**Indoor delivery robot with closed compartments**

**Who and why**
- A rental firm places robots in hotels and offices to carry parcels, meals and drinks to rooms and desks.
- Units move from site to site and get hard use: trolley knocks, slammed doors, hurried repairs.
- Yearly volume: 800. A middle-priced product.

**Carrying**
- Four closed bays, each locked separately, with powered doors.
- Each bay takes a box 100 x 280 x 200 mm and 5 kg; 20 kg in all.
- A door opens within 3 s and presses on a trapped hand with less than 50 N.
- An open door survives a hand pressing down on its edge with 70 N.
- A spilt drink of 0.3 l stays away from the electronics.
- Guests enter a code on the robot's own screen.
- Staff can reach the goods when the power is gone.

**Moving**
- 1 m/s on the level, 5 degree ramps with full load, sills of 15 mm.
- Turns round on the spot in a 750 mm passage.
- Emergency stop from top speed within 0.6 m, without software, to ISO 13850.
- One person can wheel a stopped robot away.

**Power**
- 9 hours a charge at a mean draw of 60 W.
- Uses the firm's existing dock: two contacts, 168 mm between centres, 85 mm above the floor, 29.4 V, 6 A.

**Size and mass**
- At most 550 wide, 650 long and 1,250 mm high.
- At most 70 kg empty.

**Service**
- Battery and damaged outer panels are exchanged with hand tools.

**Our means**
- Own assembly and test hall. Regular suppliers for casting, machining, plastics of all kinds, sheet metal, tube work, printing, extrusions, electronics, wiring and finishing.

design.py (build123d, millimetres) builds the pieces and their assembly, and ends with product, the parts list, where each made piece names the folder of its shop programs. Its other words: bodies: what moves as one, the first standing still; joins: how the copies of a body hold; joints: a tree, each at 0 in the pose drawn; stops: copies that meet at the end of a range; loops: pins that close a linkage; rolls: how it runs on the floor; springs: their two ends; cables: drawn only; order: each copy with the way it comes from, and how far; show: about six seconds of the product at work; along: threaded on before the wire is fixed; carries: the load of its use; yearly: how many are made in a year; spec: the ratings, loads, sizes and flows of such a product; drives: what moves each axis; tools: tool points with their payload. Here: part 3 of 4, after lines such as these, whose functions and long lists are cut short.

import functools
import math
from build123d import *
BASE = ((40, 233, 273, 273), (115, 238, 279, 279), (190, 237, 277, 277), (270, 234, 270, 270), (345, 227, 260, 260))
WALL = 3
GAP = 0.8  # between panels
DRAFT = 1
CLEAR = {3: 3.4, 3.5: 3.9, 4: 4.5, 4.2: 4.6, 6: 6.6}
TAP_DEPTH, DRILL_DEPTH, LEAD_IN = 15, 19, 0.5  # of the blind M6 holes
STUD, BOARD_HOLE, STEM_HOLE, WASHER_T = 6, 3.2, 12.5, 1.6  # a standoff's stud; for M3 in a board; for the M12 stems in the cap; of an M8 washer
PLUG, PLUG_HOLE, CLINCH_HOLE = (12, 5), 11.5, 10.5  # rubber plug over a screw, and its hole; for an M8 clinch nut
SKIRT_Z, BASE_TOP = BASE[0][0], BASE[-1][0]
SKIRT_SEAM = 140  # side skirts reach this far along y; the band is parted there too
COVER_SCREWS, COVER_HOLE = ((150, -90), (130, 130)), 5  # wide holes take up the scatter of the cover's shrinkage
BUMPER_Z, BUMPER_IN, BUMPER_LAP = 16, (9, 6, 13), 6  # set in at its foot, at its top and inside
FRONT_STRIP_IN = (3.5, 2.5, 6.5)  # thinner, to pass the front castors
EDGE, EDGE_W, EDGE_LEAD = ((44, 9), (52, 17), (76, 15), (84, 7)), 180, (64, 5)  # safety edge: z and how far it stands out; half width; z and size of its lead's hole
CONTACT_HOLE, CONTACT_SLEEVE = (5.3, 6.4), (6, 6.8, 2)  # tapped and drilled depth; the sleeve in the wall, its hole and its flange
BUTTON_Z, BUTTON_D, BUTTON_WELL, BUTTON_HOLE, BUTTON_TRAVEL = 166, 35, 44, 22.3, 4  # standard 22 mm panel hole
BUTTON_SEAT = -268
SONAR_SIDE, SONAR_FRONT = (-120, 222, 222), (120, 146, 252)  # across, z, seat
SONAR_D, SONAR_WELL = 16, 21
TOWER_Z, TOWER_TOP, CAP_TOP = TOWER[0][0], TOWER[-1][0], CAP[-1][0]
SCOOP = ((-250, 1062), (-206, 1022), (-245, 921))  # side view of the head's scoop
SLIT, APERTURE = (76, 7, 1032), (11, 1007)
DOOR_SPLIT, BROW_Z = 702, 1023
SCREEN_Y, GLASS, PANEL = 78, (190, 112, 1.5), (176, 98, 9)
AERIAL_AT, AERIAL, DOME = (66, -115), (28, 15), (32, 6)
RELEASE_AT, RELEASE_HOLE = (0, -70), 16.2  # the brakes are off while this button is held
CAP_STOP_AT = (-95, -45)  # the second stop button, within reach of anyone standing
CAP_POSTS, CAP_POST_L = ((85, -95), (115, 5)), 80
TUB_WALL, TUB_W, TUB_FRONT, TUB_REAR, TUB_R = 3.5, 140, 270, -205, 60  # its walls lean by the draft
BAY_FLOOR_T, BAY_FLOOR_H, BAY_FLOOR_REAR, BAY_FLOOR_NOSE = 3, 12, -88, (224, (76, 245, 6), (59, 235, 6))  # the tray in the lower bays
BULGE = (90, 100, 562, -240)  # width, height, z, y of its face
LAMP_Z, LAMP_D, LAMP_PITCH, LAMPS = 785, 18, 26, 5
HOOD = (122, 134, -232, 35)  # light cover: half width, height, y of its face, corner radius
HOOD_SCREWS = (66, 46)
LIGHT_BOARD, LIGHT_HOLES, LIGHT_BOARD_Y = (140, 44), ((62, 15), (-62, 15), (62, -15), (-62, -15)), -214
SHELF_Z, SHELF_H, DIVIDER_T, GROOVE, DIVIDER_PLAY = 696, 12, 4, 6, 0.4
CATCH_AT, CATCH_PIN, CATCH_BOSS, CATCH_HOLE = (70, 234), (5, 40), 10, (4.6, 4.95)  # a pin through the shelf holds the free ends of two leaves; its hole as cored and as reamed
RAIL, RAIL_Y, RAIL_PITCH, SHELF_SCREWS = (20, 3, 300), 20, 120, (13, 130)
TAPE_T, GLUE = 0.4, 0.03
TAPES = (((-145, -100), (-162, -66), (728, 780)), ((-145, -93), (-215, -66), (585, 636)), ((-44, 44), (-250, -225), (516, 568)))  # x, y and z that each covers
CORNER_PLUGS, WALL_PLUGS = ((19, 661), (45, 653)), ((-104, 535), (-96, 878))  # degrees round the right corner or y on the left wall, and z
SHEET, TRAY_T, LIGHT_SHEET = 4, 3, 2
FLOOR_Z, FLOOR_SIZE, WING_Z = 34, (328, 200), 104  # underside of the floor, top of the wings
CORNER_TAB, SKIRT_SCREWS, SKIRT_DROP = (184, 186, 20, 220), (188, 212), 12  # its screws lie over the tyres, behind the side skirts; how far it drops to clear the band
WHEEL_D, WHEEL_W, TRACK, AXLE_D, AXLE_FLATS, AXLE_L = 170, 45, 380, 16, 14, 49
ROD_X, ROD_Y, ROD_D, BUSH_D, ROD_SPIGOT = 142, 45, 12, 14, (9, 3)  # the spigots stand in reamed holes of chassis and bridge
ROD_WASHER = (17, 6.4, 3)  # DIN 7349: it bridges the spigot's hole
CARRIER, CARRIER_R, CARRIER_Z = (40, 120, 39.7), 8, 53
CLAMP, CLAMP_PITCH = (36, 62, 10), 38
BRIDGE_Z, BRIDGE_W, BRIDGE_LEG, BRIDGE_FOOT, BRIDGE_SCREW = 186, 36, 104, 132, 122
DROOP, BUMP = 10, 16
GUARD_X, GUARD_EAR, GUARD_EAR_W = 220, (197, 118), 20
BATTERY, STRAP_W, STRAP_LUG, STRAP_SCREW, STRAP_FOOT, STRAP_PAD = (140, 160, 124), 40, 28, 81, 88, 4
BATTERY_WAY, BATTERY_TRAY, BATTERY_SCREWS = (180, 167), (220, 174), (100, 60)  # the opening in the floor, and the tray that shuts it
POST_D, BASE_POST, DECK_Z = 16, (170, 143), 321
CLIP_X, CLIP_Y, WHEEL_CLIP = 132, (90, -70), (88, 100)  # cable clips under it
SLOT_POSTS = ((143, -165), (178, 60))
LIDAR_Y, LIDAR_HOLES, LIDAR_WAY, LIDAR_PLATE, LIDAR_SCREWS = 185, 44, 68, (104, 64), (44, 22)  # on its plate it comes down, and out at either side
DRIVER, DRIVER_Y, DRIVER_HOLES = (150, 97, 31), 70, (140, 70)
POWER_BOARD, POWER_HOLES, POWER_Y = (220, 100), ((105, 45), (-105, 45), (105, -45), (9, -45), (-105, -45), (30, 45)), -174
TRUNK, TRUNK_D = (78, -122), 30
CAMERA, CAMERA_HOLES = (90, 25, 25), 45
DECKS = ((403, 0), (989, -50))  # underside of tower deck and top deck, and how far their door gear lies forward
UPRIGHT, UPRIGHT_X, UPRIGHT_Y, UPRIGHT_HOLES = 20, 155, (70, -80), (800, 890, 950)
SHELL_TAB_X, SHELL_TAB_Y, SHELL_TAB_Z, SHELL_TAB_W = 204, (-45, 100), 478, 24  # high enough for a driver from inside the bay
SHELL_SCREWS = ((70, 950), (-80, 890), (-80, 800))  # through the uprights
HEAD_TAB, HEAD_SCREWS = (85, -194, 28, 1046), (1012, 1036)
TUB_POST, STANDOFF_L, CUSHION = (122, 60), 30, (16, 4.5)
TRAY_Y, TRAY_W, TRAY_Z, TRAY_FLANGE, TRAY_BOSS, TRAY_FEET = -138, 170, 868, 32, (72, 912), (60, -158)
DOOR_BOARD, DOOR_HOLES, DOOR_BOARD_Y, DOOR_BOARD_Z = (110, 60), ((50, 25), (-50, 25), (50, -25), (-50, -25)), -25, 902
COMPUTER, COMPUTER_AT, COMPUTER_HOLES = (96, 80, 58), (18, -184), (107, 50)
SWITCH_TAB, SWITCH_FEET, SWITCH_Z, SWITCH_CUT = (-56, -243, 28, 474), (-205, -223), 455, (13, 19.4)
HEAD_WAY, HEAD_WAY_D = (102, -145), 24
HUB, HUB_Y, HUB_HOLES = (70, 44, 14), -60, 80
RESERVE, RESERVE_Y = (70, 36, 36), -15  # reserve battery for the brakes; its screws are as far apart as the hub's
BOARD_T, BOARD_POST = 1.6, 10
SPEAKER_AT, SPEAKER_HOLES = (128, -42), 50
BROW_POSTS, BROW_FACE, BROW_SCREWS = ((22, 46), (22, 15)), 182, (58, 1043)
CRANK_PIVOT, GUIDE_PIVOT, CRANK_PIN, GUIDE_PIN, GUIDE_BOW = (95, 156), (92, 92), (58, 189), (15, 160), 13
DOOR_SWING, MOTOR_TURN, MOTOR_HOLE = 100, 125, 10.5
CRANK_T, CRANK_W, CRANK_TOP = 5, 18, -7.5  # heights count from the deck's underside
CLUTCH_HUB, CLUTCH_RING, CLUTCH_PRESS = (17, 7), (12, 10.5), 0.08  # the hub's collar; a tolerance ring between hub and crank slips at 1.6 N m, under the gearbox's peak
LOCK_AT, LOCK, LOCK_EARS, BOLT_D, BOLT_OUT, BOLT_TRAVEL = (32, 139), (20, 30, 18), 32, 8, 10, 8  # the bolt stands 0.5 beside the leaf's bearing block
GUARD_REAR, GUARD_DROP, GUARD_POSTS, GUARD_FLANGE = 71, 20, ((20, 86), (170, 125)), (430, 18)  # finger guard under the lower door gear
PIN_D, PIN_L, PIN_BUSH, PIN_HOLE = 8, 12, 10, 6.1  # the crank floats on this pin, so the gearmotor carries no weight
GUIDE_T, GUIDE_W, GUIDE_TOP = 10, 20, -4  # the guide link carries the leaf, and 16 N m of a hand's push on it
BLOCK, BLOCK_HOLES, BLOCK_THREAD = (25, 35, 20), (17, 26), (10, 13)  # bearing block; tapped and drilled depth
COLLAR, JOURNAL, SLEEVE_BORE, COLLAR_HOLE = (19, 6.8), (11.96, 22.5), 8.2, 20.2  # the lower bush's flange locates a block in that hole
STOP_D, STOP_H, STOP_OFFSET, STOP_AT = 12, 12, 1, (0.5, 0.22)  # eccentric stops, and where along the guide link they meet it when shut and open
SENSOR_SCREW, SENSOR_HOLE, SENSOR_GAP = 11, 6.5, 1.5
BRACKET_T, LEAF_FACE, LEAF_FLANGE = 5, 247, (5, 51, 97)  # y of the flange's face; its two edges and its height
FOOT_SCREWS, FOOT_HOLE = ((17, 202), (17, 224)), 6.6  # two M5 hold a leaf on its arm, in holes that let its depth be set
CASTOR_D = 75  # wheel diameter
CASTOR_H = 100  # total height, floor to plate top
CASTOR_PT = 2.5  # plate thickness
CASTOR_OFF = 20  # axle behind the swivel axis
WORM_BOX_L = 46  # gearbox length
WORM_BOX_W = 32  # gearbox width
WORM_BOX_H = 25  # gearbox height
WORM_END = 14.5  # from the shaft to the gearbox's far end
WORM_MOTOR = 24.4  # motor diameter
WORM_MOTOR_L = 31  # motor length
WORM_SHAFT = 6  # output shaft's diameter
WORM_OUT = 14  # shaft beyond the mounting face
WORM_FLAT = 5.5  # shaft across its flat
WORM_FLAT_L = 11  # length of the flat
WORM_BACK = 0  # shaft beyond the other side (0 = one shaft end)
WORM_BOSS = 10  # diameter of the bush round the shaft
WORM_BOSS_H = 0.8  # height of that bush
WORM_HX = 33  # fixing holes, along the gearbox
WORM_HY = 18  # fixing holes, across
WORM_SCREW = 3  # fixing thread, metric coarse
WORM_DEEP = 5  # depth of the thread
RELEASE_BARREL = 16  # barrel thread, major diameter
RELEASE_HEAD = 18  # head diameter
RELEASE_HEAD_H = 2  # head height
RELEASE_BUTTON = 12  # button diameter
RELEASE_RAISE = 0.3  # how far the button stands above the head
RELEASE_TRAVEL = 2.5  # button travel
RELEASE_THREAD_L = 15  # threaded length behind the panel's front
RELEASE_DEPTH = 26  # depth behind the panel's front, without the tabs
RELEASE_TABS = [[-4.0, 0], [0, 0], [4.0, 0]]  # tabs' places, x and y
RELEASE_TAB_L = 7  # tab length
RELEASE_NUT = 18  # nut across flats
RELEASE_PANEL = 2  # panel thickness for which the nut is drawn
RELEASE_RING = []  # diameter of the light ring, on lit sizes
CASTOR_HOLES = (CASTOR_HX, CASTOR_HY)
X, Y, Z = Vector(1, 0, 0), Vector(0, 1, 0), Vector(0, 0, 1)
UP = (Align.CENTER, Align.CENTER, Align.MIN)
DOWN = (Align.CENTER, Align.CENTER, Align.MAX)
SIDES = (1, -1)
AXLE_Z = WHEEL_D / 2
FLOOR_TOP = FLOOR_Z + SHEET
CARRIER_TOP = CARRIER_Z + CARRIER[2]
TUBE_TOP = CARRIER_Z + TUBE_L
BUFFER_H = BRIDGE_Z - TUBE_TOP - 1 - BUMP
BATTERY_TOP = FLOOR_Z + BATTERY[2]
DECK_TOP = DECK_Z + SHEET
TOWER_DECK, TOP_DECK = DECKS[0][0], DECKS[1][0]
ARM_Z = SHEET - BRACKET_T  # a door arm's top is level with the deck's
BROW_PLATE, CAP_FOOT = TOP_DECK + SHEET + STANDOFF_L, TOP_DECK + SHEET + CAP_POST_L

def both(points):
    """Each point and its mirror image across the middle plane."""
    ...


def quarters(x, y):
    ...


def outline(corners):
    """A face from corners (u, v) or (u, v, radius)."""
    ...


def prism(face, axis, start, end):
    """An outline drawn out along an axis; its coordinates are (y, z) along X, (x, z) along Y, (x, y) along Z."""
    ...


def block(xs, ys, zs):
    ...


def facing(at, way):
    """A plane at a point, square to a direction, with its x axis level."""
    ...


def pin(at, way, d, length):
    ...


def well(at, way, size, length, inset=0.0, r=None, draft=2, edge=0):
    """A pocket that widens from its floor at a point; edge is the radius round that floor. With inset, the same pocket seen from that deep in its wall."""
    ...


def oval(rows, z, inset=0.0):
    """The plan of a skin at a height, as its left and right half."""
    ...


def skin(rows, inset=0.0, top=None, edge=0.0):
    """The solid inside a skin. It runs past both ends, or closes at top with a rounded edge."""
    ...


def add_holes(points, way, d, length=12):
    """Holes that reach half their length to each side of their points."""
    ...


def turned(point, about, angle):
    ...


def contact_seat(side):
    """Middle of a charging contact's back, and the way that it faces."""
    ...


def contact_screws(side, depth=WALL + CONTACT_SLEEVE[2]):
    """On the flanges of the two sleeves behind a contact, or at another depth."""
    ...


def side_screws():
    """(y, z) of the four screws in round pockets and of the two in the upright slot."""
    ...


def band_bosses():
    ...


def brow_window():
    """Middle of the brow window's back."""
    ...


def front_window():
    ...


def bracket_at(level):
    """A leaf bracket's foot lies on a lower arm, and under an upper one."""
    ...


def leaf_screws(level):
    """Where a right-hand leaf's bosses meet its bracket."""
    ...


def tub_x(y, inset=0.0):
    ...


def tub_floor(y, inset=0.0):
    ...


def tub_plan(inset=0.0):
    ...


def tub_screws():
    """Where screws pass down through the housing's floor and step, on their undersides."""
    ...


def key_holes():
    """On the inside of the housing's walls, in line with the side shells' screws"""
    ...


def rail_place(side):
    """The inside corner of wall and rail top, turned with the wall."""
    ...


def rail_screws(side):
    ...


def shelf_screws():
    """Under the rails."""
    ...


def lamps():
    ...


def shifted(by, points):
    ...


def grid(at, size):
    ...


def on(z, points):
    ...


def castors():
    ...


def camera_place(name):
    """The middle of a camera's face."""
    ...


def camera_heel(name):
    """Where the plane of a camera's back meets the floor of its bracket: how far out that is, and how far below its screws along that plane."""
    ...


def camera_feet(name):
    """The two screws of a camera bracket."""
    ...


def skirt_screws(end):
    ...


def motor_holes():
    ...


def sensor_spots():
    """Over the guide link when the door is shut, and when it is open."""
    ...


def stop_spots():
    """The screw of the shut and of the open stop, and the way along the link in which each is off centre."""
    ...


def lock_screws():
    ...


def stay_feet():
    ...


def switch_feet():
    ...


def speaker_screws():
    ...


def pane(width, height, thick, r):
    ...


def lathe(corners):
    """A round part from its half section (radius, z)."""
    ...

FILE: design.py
def make_lidar_base():
    with BuildPart() as base:
        add(pane(LIDAR_HOLES + 12, LIDAR_HOLES + 12, 14, 6))
        add(lathe([(0, 13), (31, 13), (31, 24), (6, 24), (6, 34), (0, 34)]))
        add([pin((x, y, 0), Z, 3, 6) for x, y in quarters(LIDAR_HOLES / 2, LIDAR_HOLES / 2)], mode=Mode.SUBTRACT)
    return base.part


def make_lidar_rotor():
    return lathe([(6.05, 24.2), (29, 24.2), (29, 31), (10, 31), (10, 36), (0, 36), (0, 34.1), (6.05, 34.1)])


def make_lidar_head():
    with BuildPart() as head:
        add(lathe([(10, 31), (29, 31), (28, 53, 4), (0, 53), (0, 36), (10, 36)]))
        add([pin((s * 9, 23, 41), Y, 12, 10) for s in SIDES], mode=Mode.SUBTRACT)  # laser and receiver
    return head.part


CAMERA_THREADS = [(at, way) for s in SIDES for at, way in (((s * CAMERA_HOLES / 2, -CAMERA[1], 0), Y), ((s * CAMERA_HOLES / 2, -CAMERA[1] / 2, -CAMERA[2] / 2), Z))]


def make_depth_camera():
    """Its face lies on y = 0 and looks along +y."""
    with BuildPart() as camera:
        add(well((0, -CAMERA[1], 0), Y, (CAMERA[0], CAMERA[2]), CAMERA[1], r=8, draft=0))
        add_holes([(x, 0, 0) for x in (-30, -10, 10, 30)], Y, 8, 2)
        add([pin(at, way, 3, 5) for at, way in CAMERA_THREADS], mode=Mode.SUBTRACT)
    return camera.part


def make_rear_camera():
    return lathe([(0, 0), (APERTURE[0] / 2 - 0.1, 0), (APERTURE[0] / 2 - 0.1, -6), (8, -6), (8, -14), (0, -14)])


def make_dome_camera():
    return lathe([(0, DOME[1]), (DOME[0] / 2 - 3, DOME[1], 4), (DOME[0] / 2, 0), (6, 0), (6, -14), (0, -14)])


def make_aerial():
    return lathe([(0, AERIAL[1]), (AERIAL[0] / 2, AERIAL[1], 2), (AERIAL[0] / 2, 0), (6, 0), (6, -14), (0, -14)])


def make_screen():
    with BuildPart() as screen:
        add(pane(*GLASS, 6))
        Box(*PANEL, align=DOWN)
    return screen.part


def make_sonar():
    """Its rubber sleeve has a barb behind the wall."""
    r, back = SONAR_D / 2, -WALL - 0.3
    return lathe([(0, 2), (7, 2), (7, 3), (10, 3), (10, 0), (r + 0.3, 0), (r + 0.3, back), (r + 0.8, back), (r - 0.3, -8), (r - 1, -18), (0, -18)])


def make_stop_button_body():
    return lathe([(0, -43), (10.5, -43), (10.5, -14), (11, -14), (11, 0), (21, 0), (21, 9, 1.5), (BUTTON_D / 2 + 0.1, 9), (BUTTON_D / 2 + 0.1, 1), (0, 1)])


def make_stop_button_head():
    return lathe([(0, 1 + BUTTON_TRAVEL), (BUTTON_D / 2, 1 + BUTTON_TRAVEL), (BUTTON_D / 2, 14, 3), (0, 14)])


def make_release_body():
    with BuildPart() as body:
        with Locations((0, 0, RELEASE_HEAD_H / 2)):
            Cylinder(RELEASE_HEAD / 2, RELEASE_HEAD_H)
        chamfer(body.edges().sort_by(Axis.Z)[-1], 0.8)
        with Locations((0, 0, -RELEASE_THREAD_L / 2)):
            Cylinder(RELEASE_BARREL / 2, RELEASE_THREAD_L)
        with Locations((0, 0, -RELEASE_DEPTH / 2)):
            Cylinder(RELEASE_BARREL / 2 - 1, RELEASE_DEPTH)  # plastic switch block
        with Locations(*[(x, y, -RELEASE_DEPTH - RELEASE_TAB_L / 2) for x, y in RELEASE_TABS]):
            Box(0.5, 2.2 if RELEASE_BARREL < 14 else 2.8, RELEASE_TAB_L)
        with Locations(*[Location((x, y, -RELEASE_DEPTH - RELEASE_TAB_L + 2), (0, 90, 0)) for x, y in RELEASE_TABS]):
            Cylinder(0.6, 1, mode=Mode.SUBTRACT)
        for ring in RELEASE_RING:  # light ring round the button
            with Locations((0, 0, RELEASE_HEAD_H)):
                Cylinder(ring / 2, 0.5, mode=Mode.SUBTRACT)
        with Locations((0, 0, RELEASE_HEAD_H - 2.6 - RELEASE_TRAVEL)):
            Cylinder(RELEASE_BUTTON / 2 + 0.1, 9, align=(Align.CENTER, Align.CENTER, Align.MIN), mode=Mode.SUBTRACT)
    return body.part


def make_release_button():
    with BuildPart() as button:
        with Locations((0, 0, RELEASE_HEAD_H - 2.5)):
            Cylinder(RELEASE_BUTTON / 2, 2.5 + RELEASE_RAISE, align=(Align.CENTER, Align.CENTER, Align.MIN))
        fillet(button.edges().sort_by(Axis.Z)[-1], 0.25)
    return button.part


def make_release_nut():
    with BuildPart() as nut:
        with BuildSketch(Plane.XY.offset(-RELEASE_PANEL)):
            RegularPolygon(RELEASE_NUT / 2, 6, major_radius=False)
            Circle(RELEASE_BARREL / 2 + 0.04, mode=Mode.SUBTRACT)
        extrude(amount=-3)
    return nut.part


def make_door_lock():
    """Its face lies on y = 0. The slots in its ears let it be set to the shut leaf."""
    width, length, high = LOCK
    with BuildPart() as lock:
        with BuildSketch():
            with Locations((0, -length / 2)):
                RectangleRounded(LOCK_EARS + 10, 14, 2)
                with GridLocations(LOCK_EARS, 0, 2, 1):
                    SlotCenterToCenter(2, CLEAR[3], mode=Mode.SUBTRACT)
        extrude(amount=2)
        add(block((-width / 2, width / 2), (-length, 0), (0, high)))
        add(pin((0, 0, high / 2), -Y, BOLT_D + 0.1, length - 4), mode=Mode.SUBTRACT)
    return lock.part


def make_door_bolt():
    r, back = BOLT_D / 2, LOCK[1] - 4 - BOLT_TRAVEL
    return lathe([(0, -back), (r, -back), (r, BOLT_OUT - 1), (r - 1, BOLT_OUT), (0, BOLT_OUT)])


def make_main_switch():
    with BuildPart() as switch:
        Box(15, 21, 2, align=UP)
        Box(SWITCH_CUT[0] - 0.4, SWITCH_CUT[1] - 0.4, 12.5, align=DOWN)
        add([block((-2.4, 2.4), (y - 0.4, y + 0.4), (-20, -12)) for y in (0, 7)])  # tabs
        add(prism(outline([(-7.5, 1), (7.5, 1), (7.5, 6), (0, 3.5), (-7.5, 3)]), "X", -5, 5))
        add([prism(outline([(s * 9, -LIGHT_SHEET), (s * 10.2, -LIGHT_SHEET), (s * 9, -8)]), "X", -2, 2) for s in SIDES])  # catches
    return switch.part


def make_worm_gearbox():
    mid = WORM_END - WORM_BOX_L / 2
    with BuildPart() as gearbox:
        with Locations((mid, 0, -WORM_BOX_H / 2)):
            Box(WORM_BOX_L, WORM_BOX_W, WORM_BOX_H)
        fillet(gearbox.edges().filter_by(Axis.Z), 3)
        with BuildSketch(Plane.XY.offset(-2)):
            with Locations((mid, 0)):
                RectangleRounded(WORM_BOX_L, WORM_BOX_W, 3)
                RectangleRounded(WORM_BOX_L - 0.8, WORM_BOX_W - 0.8, 2.6, mode=Mode.SUBTRACT)
        extrude(amount=-0.4, mode=Mode.SUBTRACT)  # the joint under the cover plate
        with Locations((0, 0, WORM_BOSS_H / 2)):
            Cylinder(WORM_BOSS / 2, WORM_BOSS_H)
        with Locations((0, 0, -WORM_BOX_H / 2)):
            Cylinder(WORM_SHAFT / 2 + 0.05, 2 * WORM_BOX_H, mode=Mode.SUBTRACT)
        with Locations(*[(mid + x * WORM_HX / 2, y * WORM_HY / 2, -WORM_DEEP / 2) for x in (-1, 1) for y in (-1, 1)]):
            Cylinder(WORM_SCREW / 2, WORM_DEEP, mode=Mode.SUBTRACT)
    return gearbox.part


def make_worm_motor():
    back = WORM_END - WORM_BOX_L - WORM_MOTOR_L
    with BuildPart() as motor:
        with Locations(Location((back + WORM_MOTOR_L / 2, 0, -WORM_BOX_H / 2), (0, 90, 0))):
            Cylinder(WORM_MOTOR / 2, WORM_MOTOR_L)
        fillet(motor.faces().sort_by(Axis.X)[0].edges(), 1.5)
        with Locations(Location((back - 1.2, 0, -WORM_BOX_H / 2), (0, 90, 0))):
            Cylinder(WORM_MOTOR * 0.2, 2.4)  # the rear bearing
    return motor.part


def make_worm_tags():
    back = WORM_END - WORM_BOX_L - WORM_MOTOR_L
    with BuildPart() as tags:
        with Locations((back - 4, WORM_MOTOR * 0.33, -WORM_BOX_H / 2), (back - 4, -WORM_MOTOR * 0.33, -WORM_BOX_H / 2)):
            Box(8, 0.5, 2.8)
            Cylinder(0.6, 3, rotation=(90, 0, 0), mode=Mode.SUBTRACT)
    return tags.part


def make_worm_shaft():
    with BuildPart() as shaft:
        with Locations((0, 0, (WORM_OUT - WORM_BOX_H - WORM_BACK) / 2)):
            Cylinder(WORM_SHAFT / 2, WORM_OUT + WORM_BOX_H + WORM_BACK)
        chamfer(shaft.edges().filter_by(GeomType.CIRCLE), 0.4)
        with Locations((WORM_FLAT, 0, WORM_OUT - WORM_FLAT_L / 2)):
            Box(WORM_SHAFT, WORM_SHAFT, WORM_FLAT_L, mode=Mode.SUBTRACT)
        if WORM_BACK:
            with Locations((WORM_FLAT, 0, WORM_FLAT_L / 2 - WORM_BOX_H - WORM_BACK)):
                Box(WORM_SHAFT, WORM_SHAFT, WORM_FLAT_L, mode=Mode.SUBTRACT)
    return shaft.part


def make_door_sensor():
    with BuildPart() as sensor:
        add(block((-SENSOR_SCREW - 5, 5), (-6, 6), (0, 6)))
        Cylinder(3, SHEET - GUIDE_TOP - SENSOR_GAP, align=DOWN)
        add_holes([(-SENSOR_SCREW, 0, 3)], Z, CLEAR[3])
    return sensor.part


def bumper(xs, ys, insets=BUMPER_IN):
    """A length of the rubber edge that runs round under the skirts."""
    foot, top, inside = insets
    at = lambda z, inset: oval(BASE, SKIRT_Z, inset).translate(Z * (z - SKIRT_Z))
    with BuildPart() as strip:
        add(Solid.make_loft([at(BUMPER_Z, foot), at(SKIRT_Z - 1, top), oval(BASE, SKIRT_Z, WALL), oval(BASE, SKIRT_Z + BUMPER_LAP, WALL)], ruled=True))
        add(Solid.make_loft([at(BUMPER_Z - 1, inside), at(SKIRT_Z + BUMPER_LAP + 1, inside)]), mode=Mode.SUBTRACT)
        add(block(xs, ys, (0, 100)), mode=Mode.INTERSECT)
    return strip.part


def make_bumper_strip():
    return bumper((-300, 300), (-300, -SKIRT_SEAM - GAP / 2))


def make_front_strip():
    return bumper((-300, 300), (SKIRT_SEAM + GAP / 2, 300), FRONT_STRIP_IN)


def make_safety_edge():
    """It stands 13 ahead of the skirt's fullest point, so it is the first thing to touch."""
    with BuildPart() as edge:
        add(Solid.make_loft([oval(BASE, z, -out) for z, out in EDGE], ruled=True))
        add(skin(BASE, -GLUE), mode=Mode.SUBTRACT)
        add(block((-EDGE_W, EDGE_W), (0, 300), (0, 100)), mode=Mode.INTERSECT)
    return edge.part


def make_side_strip():
    return bumper((-300, 0), (GAP / 2 - SKIRT_SEAM, SKIRT_SEAM - GAP / 2))


def make_tape(k):
    with BuildPart() as tape:
        if k < 2:
            add(prism(tub_plan(-TAPE_T), "Z", 500, 800).cut(prism(tub_plan(), "Z", 490, 810)))
        else:
            add(block((-60, 60), (BULGE[3] - TAPE_T, BULGE[3]), (500, 600)))
        add(block(*TAPES[k]), mode=Mode.INTERSECT)
    return tape.part


def make_plug(width, height, seat=0):
    """A latching plug pair on an adhesive foot; seat is the radius of the wall that it sticks to."""
    with BuildPart() as plug:
        add(block((-width / 2, width / 2), (-height / 2, height / 2), (-2 * bool(seat), 9)))
        add(block((-2.5, 2.5), (-height / 4, height / 4), (9, 11)))
        if seat:
            add(pin((0, -height, -seat), Y, 2 * seat, 2 * height), mode=Mode.SUBTRACT)
    return plug.part


def make_grommet(hole):
    r = hole / 2
    return lathe([(r - 3, -2.5, 1), (r - 0.5, -2.5), (r + 1.2, -0.8), (r + 1.2, 0), (r, 0), (r, SHEET), (r + 3, SHEET), (r + 3, SHEET + 2.5, 1), (r - 3, SHEET + 2.5, 1)])


def make_contact_sleeve():
    d, _, flange = CONTACT_SLEEVE
    return lathe([(2.15, 0), (5, 0), (5, flange), (d / 2, flange), (d / 2, flange + WALL), (2.15, flange + WALL)])


def make_blanking_plug():
    r, length = PLUG[0] / 2, PLUG[1]
    return lathe([(0, 0), (r, 0), (r, 1 - length), (r - 0.8, -length), (0, -length)])


def make_cable_clip():
    """Its adhesive face lies on z = 0, and the cables run along y."""
    with BuildPart() as clip:
        Box(19, 19, 1.5, align=UP)
        Box(13, 6, 12, align=UP)
        add(block((-5, 5), (-4, 4), (1.5, 10.5)), mode=Mode.SUBTRACT)
        add(block((2, 3), (-4, 4), (10, 13)), mode=Mode.SUBTRACT)
    return clip.part


def make_ring_terminal():
    with BuildPart() as terminal:
        Cylinder(4, 0.8, align=UP)
        add(block((0, 9), (-2, 2), (0, 0.8)))
        add(pin((7, 0, 2.8), X, 5.5, 11))
        add_holes([(0, 0, 0)], Z, 4.3)
    return terminal.part


# ---- fasteners: the face that bears on the work lies on z = 0, the shank points to -z
BUTTON_HEADS = {3: (5.7, 1.65, 2), 4: (7.6, 2.2, 2.5), 5: (9.5, 2.75, 3), 6: (10.5, 3.3, 4), 8: (14, 4.4, 5)}  # ISO 7380: head, its height, key
PAN_HEADS = {2.9: (5.5, 2.4), 3.5: (6.6, 2.9), 4.2: (8, 3.5)}


def hexagon(flats, low, high):
    return prism(outline([turned((flats / math.sqrt(3), 0), (0, 0), 60 * k) for k in range(6)]), "Z", low, high)


def socketed(section, flats, low, high):
    with BuildPart() as screw:
        add(lathe(section))
        add(hexagon(flats, low, high), mode=Mode.SUBTRACT)
    return screw.part


def shank(d, length):
    return [(0, -length), (0.4 * d, -length), (d / 2, 0.1 * d - length), (d / 2, 0)]


def make_button_screw(d, length):
    head, high, key = BUTTON_HEADS[d]
    return socketed([*shank(d, length), (head / 2, 0), (head / 2, 0.2 * high), (0.4 * head, 0.65 * high), (0.65 * key, high), (0, high)], key, 0.4 * high, high)

def make_cap_screw():
    return socketed([*shank(6, 20), (5, 0), (5, 5.4), (4.5, 6), (0, 6)], 5, 2.7, 6)


def make_set_screw():
    return socketed([*shank(4, 6), (0, 0)], 2, -2, 0)


def make_shoulder_screw():
    """The shoulder's end lies on z = 0."""
    r = PIN_D / 2 - 0.02
    return socketed([*shank(6, 11), (r, 0), (r, PIN_L), (6.5, PIN_L), (6.5, PIN_L + 5.5), (0, PIN_L + 5.5)], 4, PIN_L + 2.2, PIN_L + 6)


def make_tapping_screw(d, length):
    head, high = PAN_HEADS[d]
    with BuildPart() as screw:
        add(lathe([(0, -length), (0.1 * d, -length), (d / 2, 0.8 * d - length), (d / 2, 0), (head / 2, 0), (head / 2, 0.55 * high), (0.34 * head, high), (0, high)]))
        with Locations((0, 0, high)):
            Box(0.55 * head, 0.8, high, mode=Mode.SUBTRACT)
            Box(0.8, 0.55 * head, high, mode=Mode.SUBTRACT)
    return screw.part


def make_nut(d, flats, high, collar=0):
    with BuildPart() as nut:
        add(hexagon(flats, 0, high))
        if collar:
            Cylinder(0.47 * flats, high + collar, align=UP)
        Cylinder(d / 2, high + collar, align=UP, mode=Mode.SUBTRACT)
    return nut.part


def make_dowel(d, length):
    with BuildPart() as dowel:
        Cylinder(d / 2, length, align=UP)
        chamfer(dowel.edges().filter_by(GeomType.CIRCLE), LEAD_IN)
    return dowel.part


def make_clinch_nut():
    """Its knurled shank is pressed into the sheet below z = 0."""
    r = CLINCH_HOLE / 2
    return lathe([(4, -1.4), (r, -1.4), (r, 0), (6.35, 0), (6.35, 5.5), (4, 5.5)])


def make_standoff(d, flats, length):
    """Male-female: it stands on z = 0 with its stud below."""
    with BuildPart() as standoff:
        add(hexagon(flats, 0, length))
        Cylinder(d / 2, STUD, align=DOWN)
        add(pin((0, 0, length), -Z, d, min(length - 3, 11)), mode=Mode.SUBTRACT)
    return standoff.part


# ======================================================================== where each copy stands
PLACES = {}


def at(point=(0, 0, 0), way=Z):
    return facing(point, way).location


def put(piece, *places):
    """Stands copies of a piece at these places and gives their names."""
    known = PLACES.setdefault(piece, [])
    known.extend(places or [Location()])
    return [f"{piece}-{k + 1}" for k in range(len(known) - max(len(places), 1), len(known))]


def put_all(piece, points, way=Z):
    return put(piece, *[at(p, way) for p in points])


def place_of(copy):
    piece, _, number = copy.rpartition("-")
    return PLACES[piece][int(number) - 1]


def step(copies, way, travel):
    return {"put": list(copies), "from": [round(v, 4) for v in way], "travel": travel}


def path(copies, *moves):
    """A step with several straight moves, from the copies' place outward."""
    return {"put": list(copies), "path": [[round(v, 4) + 0.0 for v in move] for move in moves]}


def drive_in(copies, travel=25, way=1):
    """Steps that bring screws, nuts or bushes along their own axes."""
    rows = {}
    for copy in copies:
        rows.setdefault(tuple(round(way * v, 4) + 0.0 for v in Plane(place_of(copy)).z_dir), []).append(copy)
    return [step(row, axis, travel) for axis, row in rows.items()]


def aside(name, first, steps, way, travel):
    """A group that is built on the bench and then brought in."""
    return [{"group": name, "steps": [{"put": first}, *steps]}, step([f"@{name}"], way, travel)]


BODIES, JOINTS, JOINS, STOPS, LOOPS, SPRINGS, DRIVES, ORDER = {"frame": []}, [], [], [], [], [], [], []
NAMES = {1: "right", -1: "left"}
HALF_TURN = Rot(0, 0, 180)


def hinge(name, parent, copies, point, axis, **more):
    BODIES[name] = copies
    JOINTS.append({"name": name, "type": "hinge", "on": parent, "moves": name, "at": list(point), "axis": list(axis), **more})


def slide(name, copies, point, axis, travel, **more):
    BODIES[name] = copies
    JOINTS.append({"name": name, "type": "slide", "on": "frame", "moves": name, "at": list(point), "axis": list(axis), "range": [0, travel], **more})


def join(copies, other, how):
    JOINS.extend([copy, other[0], how] for copy in copies)


# ---- Chassis and castors
ORDER += [{"put": put("Chassis")}]
for number, (x, y) in enumerate(castors(), 1):
    place, axle = Pos(x, y, CASTOR_H), Vector(x, y - CASTOR_OFF, CASTOR_D / 2)
    plate, fork, wheel = put("Castor plate", place), put("Castor fork", place * Rot(0, 0, 90)), put("Castor wheel", place * Rot(0, 0, 90))
    hinge(f"castor {number} swivel", "frame", fork, (x, y, CASTOR_H), Z)
    hinge(f"castor {number} wheel", f"castor {number} swivel", wheel, axle, -X)
    nuts = put_all("Clinch nut M8", on(WING_Z, grid((x, y), CASTOR_HOLES)))
    join(nuts, ["Chassis-1"], "press")
    ORDER += [*drive_in(nuts), step(plate + fork + wheel, -Z, 80), *drive_in(put_all("Screw M8x12", on(CASTOR_H - CASTOR_PT, grid((x, y), CASTOR_HOLES)), -Z), 40)]

# ---- Rear and front skirts. They go on when all is plugged in, and come off for the fuses and the sockets
rear_skirt, rear_strip = put("Rear skirt"), put("Bumper strip")
join(rear_strip, rear_skirt, "glue")
fittings = [step(rear_strip, -Z, 60)]
for side in SIDES:
    seat, way = contact_seat(side)
    outer, inner = contact_screws(side)[::side]
    inward = (inner - outer).normalized()
    fittings += [step(put("Charging contact", at(seat, way)), -Y, 30), step(put_all("Contact sleeve", (outer, inner), way), Y, 20),
                 *drive_in(put("Ring terminal", Plane(inner, x_dir=inward, z_dir=-way).location) + put("Washer M4", at(outer, -way))),
                 *drive_in(put_all("Screw M4x10", [p - way * 0.8 for p in (outer, inner)], -way))]
button = at((0, BUTTON_SEAT, BUTTON_Z), -Y)
slide("stop button", put("Stop button head", button), button.position, Y, BUTTON_TRAVEL, holds_by=["Stop button head-1", "Stop button body-1"])
fittings += [step(put("Stop button body", button) + BODIES["stop button"], -Y, 70), *drive_in(put("Stop button nut", at((0, BUTTON_SEAT + WALL, BUTTON_Z), Y)), 60)]
front_skirt, front_strip, safety_edge = put("Front skirt"), put("Front strip"), put("Safety edge")
front_sonars, front_pane = put_all("Sonar", [(x, y, z) for x, z, y in both([SONAR_FRONT])], Y), put("Camera window", at(front_window(), Y))
join(front_sonars, front_skirt, "snap")
join(front_pane + front_strip + safety_edge, front_skirt, "glue")
skirt_steps = []
for end, name, skirt, steps in ((-1, "rear skirt", rear_skirt, fittings),
                                (1, "front skirt", front_skirt, [step(front_strip, -Z, 60), step(safety_edge, Y, 40), *drive_in(front_sonars + front_pane, 50)])):
    skirt_steps += [{"group": name, "steps": [{"put": skirt}, *steps]}, path([f"@{name}"], -Z * SKIRT_DROP, Y * (end * 160)),
                    *[path(put_all("Tapping screw 4.2x13", [p], -Y * end), Y * (end * -65), X * math.copysign(80, p[0])) for p in skirt_screws(end)]]

# ---- Drive wheels on their sprung carriers
for side in SIDES:
    name, x = NAMES[side], side * ROD_X
    rods = [(x, s * ROD_Y) for s in SIDES]
    hub = at((side * TRACK / 2, 0, AXLE_Z), X * side)
    carrier = put("Wheel carrier", Pos(x, 0, CARRIER_TOP))
    tubes, bushes = put_all("Guide tube", on(CARRIER_Z, rods)), put_all("Carrier bush", on(TUBE_TOP, rods)) + put_all("Carrier bush", on(CARRIER_Z, rods), -Z)
    stator = [put(f"Hub motor {part}", hub)[0] for part in ("stator", "shaft", "winding", "encoder", "brake")]
    wheel = [put(f"Hub motor {part}", hub)[0] for part in ("rotor", "magnets", "cover", "inner bearing", "outer bearing", "brake lining", "tyre")]
    clamp = put("Clamp plate", Pos(x, 0, AXLE_Z + AXLE_D / 2))
    clamp_screws = put_all("Cap screw M6x20", [(x, s * CLAMP_PITCH / 2, AXLE_Z + AXLE_D / 2 + CLAMP[2]) for s in SIDES])
    rings, springs = put_all("Droop ring", on(FLOOR_TOP, rods)), put_all("Suspension spring", on(CARRIER_TOP, rods))
    buffers = put_all("Bump buffer", on(BRIDGE_Z - BUFFER_H, rods))
    join(tubes, carrier, "press")
    JOINS.extend([bush, tube, "press"] for bush, tube in zip(bushes, tubes * 2))
    BODIES[f"{name} carrier"] = carrier + tubes + bushes + stator + clamp + clamp_screws
    JOINTS.append({"name": f"{name} suspension", "type": "slide", "on": "frame", "moves": f"{name} carrier", "at": [x, 0, AXLE_Z], "axis": list(Z), "range": [-DROOP, BUMP]})
    hinge(f"{name} wheel", f"{name} carrier", wheel, hub.position, -X)
    STOPS += [{"joint": f"{name} suspension", "at": -DROOP, "between": [bushes[2], rings[0]]}, {"joint": f"{name} suspension", "at": BUMP, "between": [bushes[0], buffers[0]]}]
    SPRINGS += [{"copy": spring, "from": [f"{name} carrier", [*rod, CARRIER_TOP]], "to": ["frame", [*rod, BRIDGE_Z]]} for spring, rod in zip(springs, rods)]
    DRIVES.append({"joint": f"{name} wheel", "by": [stator[0], wheel[0]], "rated": 6, "peak": 14, "speed": 810, "brake": True})  # 1.2 m/s, the controller's limit
    ends = ((FLOOR_Z, -Z), (BRIDGE_Z + SHEET, Z))
    rod_washers = [copy for z, way in ends for copy in put_all("Washer M6", on(z, rods), way)]
    rod_screws = [copy for z, way in ends for copy in put_all("Screw M6x16", on(z + way.Z * ROD_WASHER[2], rods), way)]
    ORDER += [step(put_all("Guide rod", on(FLOOR_TOP, rods)), Z, 260), step(rings, Z, 260),
              *aside(f"{name} carrier", carrier, [*drive_in(tubes, 50), *drive_in(bushes)], Z, 260), step(stator + wheel, Z, 300), step(clamp, Z, 200), *drive_in(clamp_screws),
              step(buffers, Z, 200), step(springs, Z, 200), step(put("Spring bridge", Pos(x, 0, WING_Z)), Z, 200), *drive_in(rod_washers), *drive_in(rod_screws, 45),
              *drive_in(put_all("Screw M4x8", [(x, s * BRIDGE_SCREW, WING_Z + SHEET) for s in SIDES]))]

# ---- Wheel guards, and the side skirts, which go on last
for turn, out in ((Location(), -X), (HALF_TURN, X)):
    skirt, strip, sonar = put("Side skirt", turn), put("Side strip", turn), put("Sonar", turn * at((-SONAR_SIDE[2], *SONAR_SIDE[:2]), -X))
    join(sonar, skirt, "snap")
    join(strip, skirt, "glue")
    ORDER += [step(put("Wheel guard", turn), out, 80), *drive_in(put("Screw M4x8", *[turn * Pos(-GUARD_EAR[0], s * GUARD_EAR[1], WING_Z + SHEET) for s in SIDES]))]
    skirt_steps += [*aside(skirt[0].lower(), skirt, [step(strip, -Z, 60), *drive_in(sonar, 40)], out, 60),
                    *drive_in(put("Screw M4x8", *[turn * at((-GUARD_X - WALL, y, z), -X) for y, z in side_screws()]), 35)]


def board_on_posts(board, place, holes):
    """A board on standoffs that stand on the plane of place."""
    return [*drive_in(put("Standoff M3x10", *[place * Pos(x, y, 0) for x, y in holes])), *drive_in(put(board, place * Pos(0, 0, BOARD_POST)), 200),
            *drive_in(put("Screw M3x6", *[place * Pos(x, y, BOARD_POST + BOARD_T) for x, y in holes]))]


def camera_on_bracket(name, bracket, feet):
    """A depth camera is screwed to its bracket on the bench."""
    place = camera_place(name)
    screws = put("Screw M3x6", *[place * at((s * CAMERA_HOLES / 2, -CAMERA[1] - LIGHT_SHEET, 0), -Y) for s in SIDES])
    return [*aside(f"{name} camera", bracket, [step(put("Depth camera", place), Plane(place).y_dir, 30), *drive_in(screws)], Z, 200), *drive_in(feet)]


# ---- Power board, base deck and lidar
POWER_PLACE = Pos(0, POWER_Y, WING_Z)
ORDER += [*camera_on_bracket("front", put("Camera bracket", Pos(0, camera_heel("front")[0], WING_Z)), put_all("Screw M4x6", on(WING_Z + LIGHT_SHEET, camera_feet("front")))),
          *board_on_posts("Power board", POWER_PLACE, POWER_HOLES),
          step(put_all("Base post", on(WING_Z, quarters(*BASE_POST))), Z, 200), *drive_in(put_all("Screw M6x16", on(WING_Z - SHEET, quarters(*BASE_POST)), -Z))]
lidar = [put(f"Lidar {part}", Pos(0, LIDAR_Y, DECK_Z))[0] for part in ("base", "rotor", "head")]
hinge("lidar", "frame", lidar[1:], (0, LIDAR_Y, DECK_Z), Z)
DRIVES.append({"joint": "lidar", "by": lidar[:2], "rated": 0.01, "peak": 0.02, "speed": 3600})


def grommets(piece, deck, spot, z):
    copies = put_all(piece, on(z, both([spot])))
    join(copies, deck, "snap")
    return drive_in(copies)


base_deck = put("Base deck", Pos(0, 0, DECK_Z))
clips = put_all("Cable clip", on(DECK_Z, both([(CLIP_X, y) for y in CLIP_Y])), -Z) + put("Cable clip", *[at(p, -Z) * Rot(0, 0, 90) for p in on(DECK_Z, both([WHEEL_CLIP]))])
join(clips, base_deck, "glue")
ORDER += aside("base deck", base_deck, [
    *grommets("Trunk grommet", base_deck, TRUNK, DECK_Z), *drive_in(clips),
    *drive_in(put("Servo driver", at((0, DRIVER_Y, DECK_Z), -Z)), 50), *drive_in(put_all("Screw M4x6", on(DECK_Z - 2, grid((0, DRIVER_Y), DRIVER_HOLES)), -Z)),
    step(put("Rear band") + put("Front band"), Z, 220), *drive_in(put_all("Tapping screw 3.5x13", on(DECK_Z, band_bosses()), -Z))], Z, 160)
ORDER += [*drive_in(put_all("Screw M6x16", on(DECK_TOP, quarters(*BASE_POST)))), step(put("Slot cover"), Z, 130),
          *drive_in(put_all("Screw M4x8", on(DECK_TOP + WALL, both(COVER_SCREWS))))]
under = DECK_Z - LIGHT_SHEET
ORDER += [{"group": "lidar", "steps": [{"put": put("Lidar plate", Pos(0, LIDAR_Y, under))}, step(lidar, Z, 40),
                                       *drive_in(put_all("Screw M3x6", on(under, grid((0, LIDAR_Y), (LIDAR_HOLES, LIDAR_HOLES))), -Z))]},
          path(["@lidar"], -Z * 96, -Y * 125, X * 320),
          *drive_in(put_all("Screw M4x6", on(under, shifted((0, LIDAR_Y), quarters(*LIDAR_SCREWS))), -Z), 100)]


# ---- Door gear: a crank on the gearmotor's slip clutch and a guide link carry each leaf's arm; a solenoid bolt locks it shut
def door_point(level, side, point, z=0.0):
    return Vector(side * point[0], point[1] + DECKS[level][1], DECKS[level][0] + z)


def door_name(level, side):
    return f"{('lower', 'upper')[level]} {NAMES[side]}"


def pivot(name, spot):
    """A bearing block on the deck or the door arm, and the sleeve that turns in it: the copies of each, the steps that fit both, and those for the washer and screw."""
    bearing, head = put("Bearing block", Pos(spot + Z * SHEET)), spot + Z * (GUIDE_TOP + COLLAR[1] + JOURNAL[1])
    bushes = put_all("Pivot bush", [spot + Z * (SHEET + BLOCK[2])]) + put_all("Pivot bush", [spot + Z * SHEET], -Z)
    join(bushes, bearing, "press")
    sleeve, washer, screw = put("Pivot sleeve", Pos(spot + Z * GUIDE_TOP)), put("Washer M8", Pos(head)), put("Screw M8x40", Pos(head + Z * WASHER_T))
    return bearing + bushes, sleeve + washer + screw, [*aside(name, bearing, drive_in(bushes), Z, 30), step(sleeve, -Z, 35)], [*drive_in(washer), *drive_in(screw, 45)]


def door_gear(level, side):
    name, where = door_name(level, side), functools.partial(door_point, level, side)
    along = (where(CRANK_PIN) - where(CRANK_PIVOT)).normalized()
    body_way = Vector(side * math.cos(math.radians(MOTOR_TURN)), math.sin(math.radians(MOTOR_TURN)))
    hub = where(CRANK_PIVOT, CRANK_TOP - CRANK_T / 2)
    motor = [put(f"Door {part}", Plane(where(CRANK_PIVOT, SHEET), x_dir=body_way, z_dir=-Z).location)[0] for part in ("gearbox", "motor", "motor tags")]
    shaft = put("Door motor shaft", Plane(where(CRANK_PIVOT, SHEET), x_dir=-along, z_dir=-Z).location)
    crank, crank_bush = put("Door crank", Plane(hub, x_dir=along, z_dir=Z).location), put_all("Crank bush", [where(CRANK_PIN, CRANK_TOP)])
    clutch = put("Clutch hub", Plane(where(CRANK_PIVOT, CRANK_TOP), x_dir=along, z_dir=Z).location) + put("Clutch ring", Pos(where(CRANK_PIVOT, CRANK_TOP - CRANK_T)))
    set_screw = put("Set screw M4x6", at(where(CRANK_PIVOT, CRANK_TOP + CLUTCH_HUB[1] / 2) - along * (CLUTCH_HUB[0] / 2), -along))
    lock, bolt = put("Door lock", Pos(where(LOCK_AT, SHEET))), put("Door bolt", at(where(LOCK_AT, SHEET + LOCK[2] / 2), Y))
    guide = put("Guide link", Pos(where(GUIDE_PIVOT, GUIDE_TOP - GUIDE_T / 2)) * Rot(0, 90 * (1 - side), 0))
    _, deck_pin, deck_steps, deck_end = pivot(f"{name} deck bearing", where(GUIDE_PIVOT))
    leaf_block, leaf_pin, leaf_steps, leaf_end = pivot(f"{name} leaf bearing", where(GUIDE_PIN))
    deck_screws, block_screws = (put_all("Screw M4x12", [where(p, z) for p in grid(spot, BLOCK_HOLES)], -Z) for spot, z in ((GUIDE_PIVOT, 0), (GUIDE_PIN, ARM_Z)))
    arm = put("Door arm", Pos(where((0, 0), ARM_Z + BRACKET_T / 2)) * Rot(0, 90 * (1 - side), 0))
    crank_pin = put_all("Shoulder screw", [where(CRANK_PIN, ARM_Z)], -Z) + put_all("Nut M6", [where(CRANK_PIN, SHEET)])
    sensors = [Pos(where(p, SHEET)) * Rot(0, 0, 90 * (1 - side)) for p in sensor_spots()]
    stops = put("Door stop", *[Plane(where(p), x_dir=(side * way.X, way.Y, 0), z_dir=-Z).location for p, way in stop_spots()])
    join(crank_bush, crank, "press")
    join(clutch[:1] + crank, clutch[1:], "press")
    slide(f"{name} bolt", bolt, where(LOCK_AT, SHEET + LOCK[2] / 2), -Y, BOLT_TRAVEL)
    hinge(f"{name} crank", "frame", shaft + clutch + crank + crank_bush + set_screw, where(CRANK_PIVOT), -Z * side, range=[0, DOOR_SWING], after={f"{name} bolt": BOLT_TRAVEL})
    hinge(f"{name} guide", "frame", guide + deck_pin + leaf_pin, where(GUIDE_PIVOT), -Z * side)
    hinge(f"{name} leaf", f"{name} guide", arm + leaf_block + block_screws + crank_pin, where(GUIDE_PIN), Z * side)
    LOOPS.append({"between": [f"{name} leaf", f"{name} crank"], "at": list(where(CRANK_PIN)), "axis": list(Z)})
    STOPS.extend({"joint": f"{name} crank", "at": angle, "between": guide + [stop]} for angle, stop in zip((0, DOOR_SWING), stops))
    DRIVES.append({"joint": f"{name} crank", "by": motor[:1] + shaft, "rated": 1, "peak": 1.2, "speed": 60})  # the peak is the door board's current limit
    DRIVES.append({"joint": f"{name} bolt", "by": lock + bolt, "rated": 2, "peak": 5, "speed": 200})
    return [step(motor + shaft, Z, 50), *drive_in(put_all("Screw M3x8", [where(p) for p in motor_holes()], -Z)),
            step(put("Door sensor", *sensors), Z, 40), *drive_in(put("Screw M3x10", *[p * Pos(-SENSOR_SCREW, 0, 6) for p in sensors])),
            *aside(f"{name} crank", crank, [*drive_in(crank_bush + clutch[1:]), *drive_in(clutch[:1])], -Z, 30), *drive_in(set_screw, 10), *deck_steps, *drive_in(deck_screws),
            step(guide, -Z, 30), *deck_end, *aside(f"{name} arm", arm, [*leaf_steps, *drive_in(block_screws)], Z, 50), *leaf_end,
            *drive_in(crank_pin, 35), step(stops, -Z, 30), *drive_in(put_all("Screw M4x16", [where(p, -STOP_H) for p, _ in stop_spots()], -Z)),
            step(lock + bolt, Z, 40), *drive_in(put_all("Screw M3x6", [where(p, SHEET + 2) for p in lock_screws()]))]


# ---- Tower deck. The whole tower is built on the bench, where a driver reaches the lower leaves' screws from below
floor, uprights = TOWER_DECK + SHEET, both([(UPRIGHT_X, y) for y in UPRIGHT_Y])
tower_deck, switch_bracket = put("Tower deck", Pos(0, 0, TOWER_DECK)), put("Switch bracket")
main_switch = put("Main switch", at((*SWITCH_TAB[:2], SWITCH_Z), -Y))
join(main_switch, switch_bracket, "snap")
DOOR_BOARD_PLACES = (Pos(0, DOOR_BOARD_Y, floor), at((0, TRAY_Y, DOOR_BOARD_Z), -Y))
TOWER_ORDER = [
    *grommets("Trunk grommet", tower_deck, TRUNK, TOWER_DECK), *door_gear(0, 1), *door_gear(0, -1),
    step(switch_bracket, Z, 40), *drive_in(put_all("Screw M4x6", on(floor + LIGHT_SHEET, switch_feet()))), *drive_in(main_switch, 30),
    *board_on_posts("Door board", DOOR_BOARD_PLACES[0], DOOR_HOLES), *drive_in(put_all("Standoff M4x30", on(floor, both([TUB_POST])))),
    step(put("Computer", Pos(*COMPUTER_AT, floor)), Z, 80), *drive_in(put_all("Screw M4x6", on(floor + 2, grid(COMPUTER_AT, COMPUTER_HOLES)))),
    step(put("Right stay", Pos(0, 0, floor)) + put("Left stay", Pos(0, 0, floor)), Z, 80), *drive_in(put_all("Screw M4x8", on(TOWER_DECK, both(stay_feet())), -Z)),
    step(put_all("Upright", on(floor, uprights)), Z, 120), *drive_in(put_all("Screw M6x16", on(TOWER_DECK, uprights), -Z)),
    step(put_all("Slot post", on(DECK_TOP, both(SLOT_POSTS))), -Z, 40), *drive_in(put_all("Screw M6x16", on(floor, both(SLOT_POSTS))))]

# ---- Top deck
top = TOP_DECK + SHEET
top_deck = put("Top deck", Pos(0, 0, TOP_DECK))
TOWER_ORDER += aside("top deck", top_deck, [
    *grommets("Head grommet", top_deck, HEAD_WAY, TOP_DECK), *door_gear(1, 1), *door_gear(1, -1),
    step(put("Board tray", Pos(0, 0, TOP_DECK)), -Z, 40), *drive_in(put_all("Screw M4x8", on(TOP_DECK - TRAY_T, both([TRAY_FEET])), -Z)),
    *board_on_posts("Door board", DOOR_BOARD_PLACES[1], DOOR_HOLES),
    step(put("USB hub", Pos(0, HUB_Y, top)) + put("Reserve battery", Pos(0, RESERVE_Y, top)) + put("Speaker", *[Pos(x, y, top) * Rot(0, 0, 90) for x, y in both([SPEAKER_AT])]), Z, 70),
    *drive_in(put_all("Screw M3x6", on(top + 2, speaker_screws() + both([(HUB_HOLES / 2, y) for y in (HUB_Y, RESERVE_Y)])))),
    *camera_on_bracket("rear", put("Rear camera bracket", HALF_TURN * Pos(0, camera_heel("rear")[0], top)), put_all("Screw M4x6", on(top + LIGHT_SHEET, camera_feet("rear")))),
    *drive_in(put_all("Standoff M4x30", on(top, both(BROW_POSTS))))], Z, 150)
TOWER_ORDER += drive_in(put_all("Screw M6x16", on(top, uprights)))

# ---- Inner housing
tub, rails = put("Inner housing"), []
for side in SIDES:
    rails += [step(put("Shelf rail", rail_place(side) * Rot(0, 180, 0)), Y, 420), *drive_in(put("Screw M4x12", *rail_screws(side))),
              *drive_in(put("Lock nut M4", *[place * at((0, 0, -TUB_WALL - RAIL[1]), -Z) for place in rail_screws(side)]))]
seat, holes = floor + STANDOFF_L - tub_floor(TUB_POST[1]), tub_screws()
TOWER_ORDER += [step(put_all("Cushion", [(x, y, z + seat) for x, y, z in holes]), Z, 20), *aside("inner housing", tub, rails, Y, 520),
                *drive_in(put_all("Screw M4x12", [(x, y, z + TUB_WALL + 0.05) for x, y, z in holes[2:]])),
                *drive_in(put_all("Tapping screw 3.5x13", [(x, TRAY_Y, z) for x, z in both([TRAY_BOSS])], -Y))]

# ---- Side shells and head band
for side in SIDES:
    TOWER_ORDER += [step(put(f"{NAMES[side].capitalize()} side shell"), X * side, 120),
                    *drive_in(put_all("Tapping screw 4.2x13", [(side * (SHELL_TAB_X - SHEET), y, SHELL_TAB_Z) for y in SHELL_TAB_Y], -X * side), 120),
                    *drive_in(put_all("Tapping screw 4.2x32", [(side * (UPRIGHT_X - UPRIGHT / 2), y, z) for y, z in SHELL_SCREWS], -X * side), 60)]
wall_plugs = put("Blanking plug", *[at(p, -X * math.copysign(1, p[0])) for p in key_holes()])
join(wall_plugs, tub, "press")
TOWER_ORDER += drive_in(wall_plugs)


def scoop_wall(k, z):
    """A point on the inside of the scoop's upper (0) or rear (2) face, and the way into the head."""
    a, b = Vector(0, *SCOOP[1]), Vector(0, *SCOOP[k])
    inward = X.cross(a - b).normalized() * (k - 1) * -1
    a += inward * WALL
    b += inward * WALL
    return a + (b - a) * ((z - a.Z) / (b.Z - a.Z)), inward


head_band, slit_window = put("Head band"), put("Slit window", at(*scoop_wall(0, SLIT[2] + 0.5)))
REAR_LENS = scoop_wall(2, APERTURE[1])[0] - Y * WALL
rear_camera = put("Rear camera", at(REAR_LENS, -Y))
join(slit_window + rear_camera, head_band, "glue")
TOWER_ORDER += [*aside("head band", head_band, [*drive_in(slit_window, 10), step(rear_camera, Y, 220)], -Y, 240),
                *drive_in(put_all("Tapping screw 3.5x13", [(s * HEAD_TAB[0], HEAD_TAB[1] + SHEET, z) for s in SIDES for z in HEAD_SCREWS], Y))]

# ---- Lights, shelf, dividers and leaves
LIGHT_PLACE = at((0, LIGHT_BOARD_Y, LAMP_Z), -Y)
hood, lenses = put("Light cover"), put_all("Lamp lens", [(x, HOOD[2] + WALL, LAMP_Z) for x in lamps()], -Y)
join(lenses, hood, "glue")
tapes = put("Upper tape") + put("Corner tape") + put("Rear tape")
corner = Vector(tub_x(TUB_REAR + TUB_R) - TUB_R, TUB_REAR + TUB_R)
CORNER_SEATS = [at(corner + (-Y).rotate(Axis.Z, a) * TUB_R + Z * z, (-Y).rotate(Axis.Z, a)) for a, z in CORNER_PLUGS]
WALL_SEATS = [at((-tub_x(y, -GLUE), y, z), (-X).rotate(Axis.Z, DRAFT)) for y, z in WALL_PLUGS]
plugs = put("Harness plug", *CORNER_SEATS) + put("Data plug", *WALL_SEATS)
join(tapes + plugs, tub, "glue")
shelf, bay_floor = put("Shelf", Pos(0, 0, SHELF_Z)), put("Bay floor", Pos(0, 0, tub_floor(0, TUB_WALL)) * Rot(-DRAFT, 0, 0))
catch_pins = put_all("Catch pin", on(DOOR_SPLIT - CATCH_PIN[1] / 2, both([CATCH_AT])))
join(catch_pins, shelf, "press")
TOWER_ORDER += [step(tapes[:2], Vector(-0.2, -1, 0).normalized(), 200), step(tapes[2:], -Y, 60), *drive_in(plugs[:2], 120), step(plugs[2:], Vector(-0.05, -1, 0).normalized(), 170),
                *drive_in(put("Light board", LIGHT_PLACE), 70),
                *drive_in(put("Tapping screw 2.9x9.5", *[LIGHT_PLACE * Pos(x, y, BOARD_T) for x, y in LIGHT_HOLES])),
                *aside("light cover", hood, drive_in(lenses), -Y, 120),
                *drive_in(put_all("Tapping screw 3.5x13", [(x, HOOD[2] + WALL + 2, LAMP_Z + z) for x, z in quarters(*HOOD_SCREWS)], -Y)),
                *aside("shelf", shelf, [*drive_in(catch_pins, 40), step(put("Upper divider"), Z, 20)], Y, 500), *drive_in(put_all("Tapping screw 2.9x9.5", shelf_screws(), -Z), 120),
                *aside("bay floor", bay_floor, [step(put("Lower divider"), Z, 20)], Y, 500),
                *drive_in(put_all("Screw M4x25", [(x, y, z + TUB_WALL + BAY_FLOOR_H + 0.08) for x, y, z in holes[:2]]), 120)]
for level in (0, 1):
    for side in SIDES:
        name = door_name(level, side)
        leaf, seats = put(f"{name.capitalize()} leaf"), [Vector(side * x, y - BRACKET_T, z) for x, y, z in leaf_screws(level)]
        washers, screws = put_all("Washer M4", seats, -Y), put_all("Tapping screw 3.5x13", [p - Y * 0.8 for p in seats], -Y)
        bracket = put(f"{NAMES[side * SIDES[level]].capitalize()} leaf bracket", Pos(bracket_at(level)) * Rot(0, 180 * level, 0))
        hung = put_all("Screw M5x10", [door_point(level, side, p, (ARM_Z, SHEET)[level]) for p in FOOT_SCREWS], -Z * SIDES[level])
        BODIES[f"{name} leaf"] += leaf + bracket + washers + screws + hung
        TOWER_ORDER += [*aside(f"{name} door", leaf, [step(bracket, -Y, 40), *drive_in(washers), *drive_in(screws)], Vector(side, 1).normalized(), 160), *drive_in(hung, 120)]
guard_z = TOWER_DECK - GUARD_DROP
TOWER_ORDER += [*drive_in(put_all("Standoff M4x20", on(TOWER_DECK, both(GUARD_POSTS)), -Z)), step(put("Finger guard", Pos(0, 0, guard_z)), -Z, 80),
                *drive_in(put_all("Screw M4x8", on(guard_z - LIGHT_SHEET, both(GUARD_POSTS)), -Z))]

# ---- Brow and cap
brow, brow_pane = put("Brow"), put("Camera window", at(brow_window(), Y))
join(brow_pane, brow, "glue")
TOWER_ORDER += [*camera_on_bracket("brow", put("Brow bracket", Pos(0, 0, BROW_PLATE)), put_all("Screw M4x8", on(BROW_PLATE + LIGHT_SHEET, both(BROW_POSTS)))),
                *aside("brow", brow, drive_in(brow_pane), Y, 100),
                *drive_in(put_all("Tapping screw 3.5x13", [(x, BROW_FACE - LIGHT_SHEET, z) for x, z in both([BROW_SCREWS])], -Y))]
cap, screen = put("Cap"), put("Screen", Pos(0, SCREEN_Y, CAP_TOP - GLASS[2]))
cap_plugs = put_all("Blanking plug", on(CAP_TOP, both(CAP_POSTS)))
cap_button = Pos(*CAP_STOP_AT, CAP_TOP)
slide("cap stop button", put("Stop button head", cap_button), cap_button.position, -Z, BUTTON_TRAVEL, holds_by=["Stop button head-2", "Stop button body-2"])
release = Pos(*RELEASE_AT, CAP_TOP)
slide("release button", put("Release button head", release), release.position, -Z, RELEASE_TRAVEL, holds_by=["Release button head-1", "Release button body-1"])
join(screen, cap, "glue")
join(cap_plugs, cap, "press")
TOWER_ORDER += [*drive_in(put_all("Standoff M4x80", on(top, both(CAP_POSTS)))),
                *aside("cap", cap, [step(screen + put("Dome camera", Pos(0, 0, CAP_TOP)) + put("Aerial", Pos(*AERIAL_AT, CAP_TOP)), Z, 30),
                                    step(put("Release button body", release) + BODIES["release button"], Z, 40),
                                    step(put("Stop button body", cap_button) + BODIES["cap stop button"], Z, 70),
                                    *drive_in(put("Stop button nut", at((*CAP_STOP_AT, CAP_TOP - WALL), -Z)), 60),
                                    step(put_all("Thin nut M12", on(CAP_TOP - WALL, [(0, 0), AERIAL_AT]), -Z) + put("Release button nut", release * Pos(0, 0, RELEASE_PANEL - WALL)), -Z, 40)], Z, 90),
                *drive_in(put_all("Screw M4x8", on(CAP_FOOT + WALL, both(CAP_POSTS))), 40), *drive_in(cap_plugs)]
ORDER += [*aside("tower", tower_deck, TOWER_ORDER, Z, 100), *drive_in(put_all("Screw M6x16", on(DECK_Z, both(SLOT_POSTS)), -Z), 120)]

# ---- The battery is strapped to its tray on the bench, and goes in from below
tray = FLOOR_Z - TRAY_T
pad, strap = put("Battery pad", at((0, 0, BATTERY_TOP + STRAP_PAD), -Z)), put("Battery strap", Pos(0, 0, FLOOR_Z))
join(pad, strap, "glue")
ORDER += [*aside("battery", put("Battery tray", Pos(0, 0, tray)), [
              step(put("Battery", Pos(0, 0, FLOOR_Z)), Z, 30), *aside("strap", strap, [step(pad, -Z, 140)], Z, 140),
              *drive_in(put_all("Screw M4x6", on(FLOOR_Z + LIGHT_SHEET, both([(STRAP_SCREW, 0)]))), 140)], -Z, 140),
          *drive_in(put_all("Screw M4x8", on(tray, quarters(*BATTERY_SCREWS)), -Z)), *skirt_steps]


# ======================================================================== harness
def lead(d, *corners, finish="black rubber", end_on="frame"):
    """A cable along straight runs, with a bend of four diameters' radius at each corner. Its last bend and its end lie on end_on."""
    points = [Vector(*p) for p in corners]
    ways = [(b - a).normalized() for a, b in zip(points, points[1:])]
    wanted = [0, *[4 * d * math.tan(math.radians(a.get_angle(b)) / 2) for a, b in zip(ways, ways[1:])], 0]
    room = [min(1, 0.96 * (b - a).length / (p + q or 1)) for a, b, p, q in zip(points, points[1:], wanted, wanted[1:])]
    run = [(points[0], ways[0])]
    for k in range(1, len(points) - 1):
        back = wanted[k] * min(room[k - 1], room[k])
        run += [(points[k] - ways[k - 1] * back, ways[k - 1]), (points[k] + ways[k] * back, ways[k])]
    run.append((points[-1], ways[-1]))
    return {"d": d, "finish": finish, "through": [[end_on if k >= len(run) - 3 else "frame", [round(v, 1) for v in p], [round(v, 3) for v in w]]
                                                  for k, (p, w) in enumerate(run)]}


def socket(place, spot, rise):
    """A socket on a board, and the point straight over it."""
    return [(place * Pos(*spot, BOARD_POST + BOARD_T + z)).position for z in (0.5, rise)]
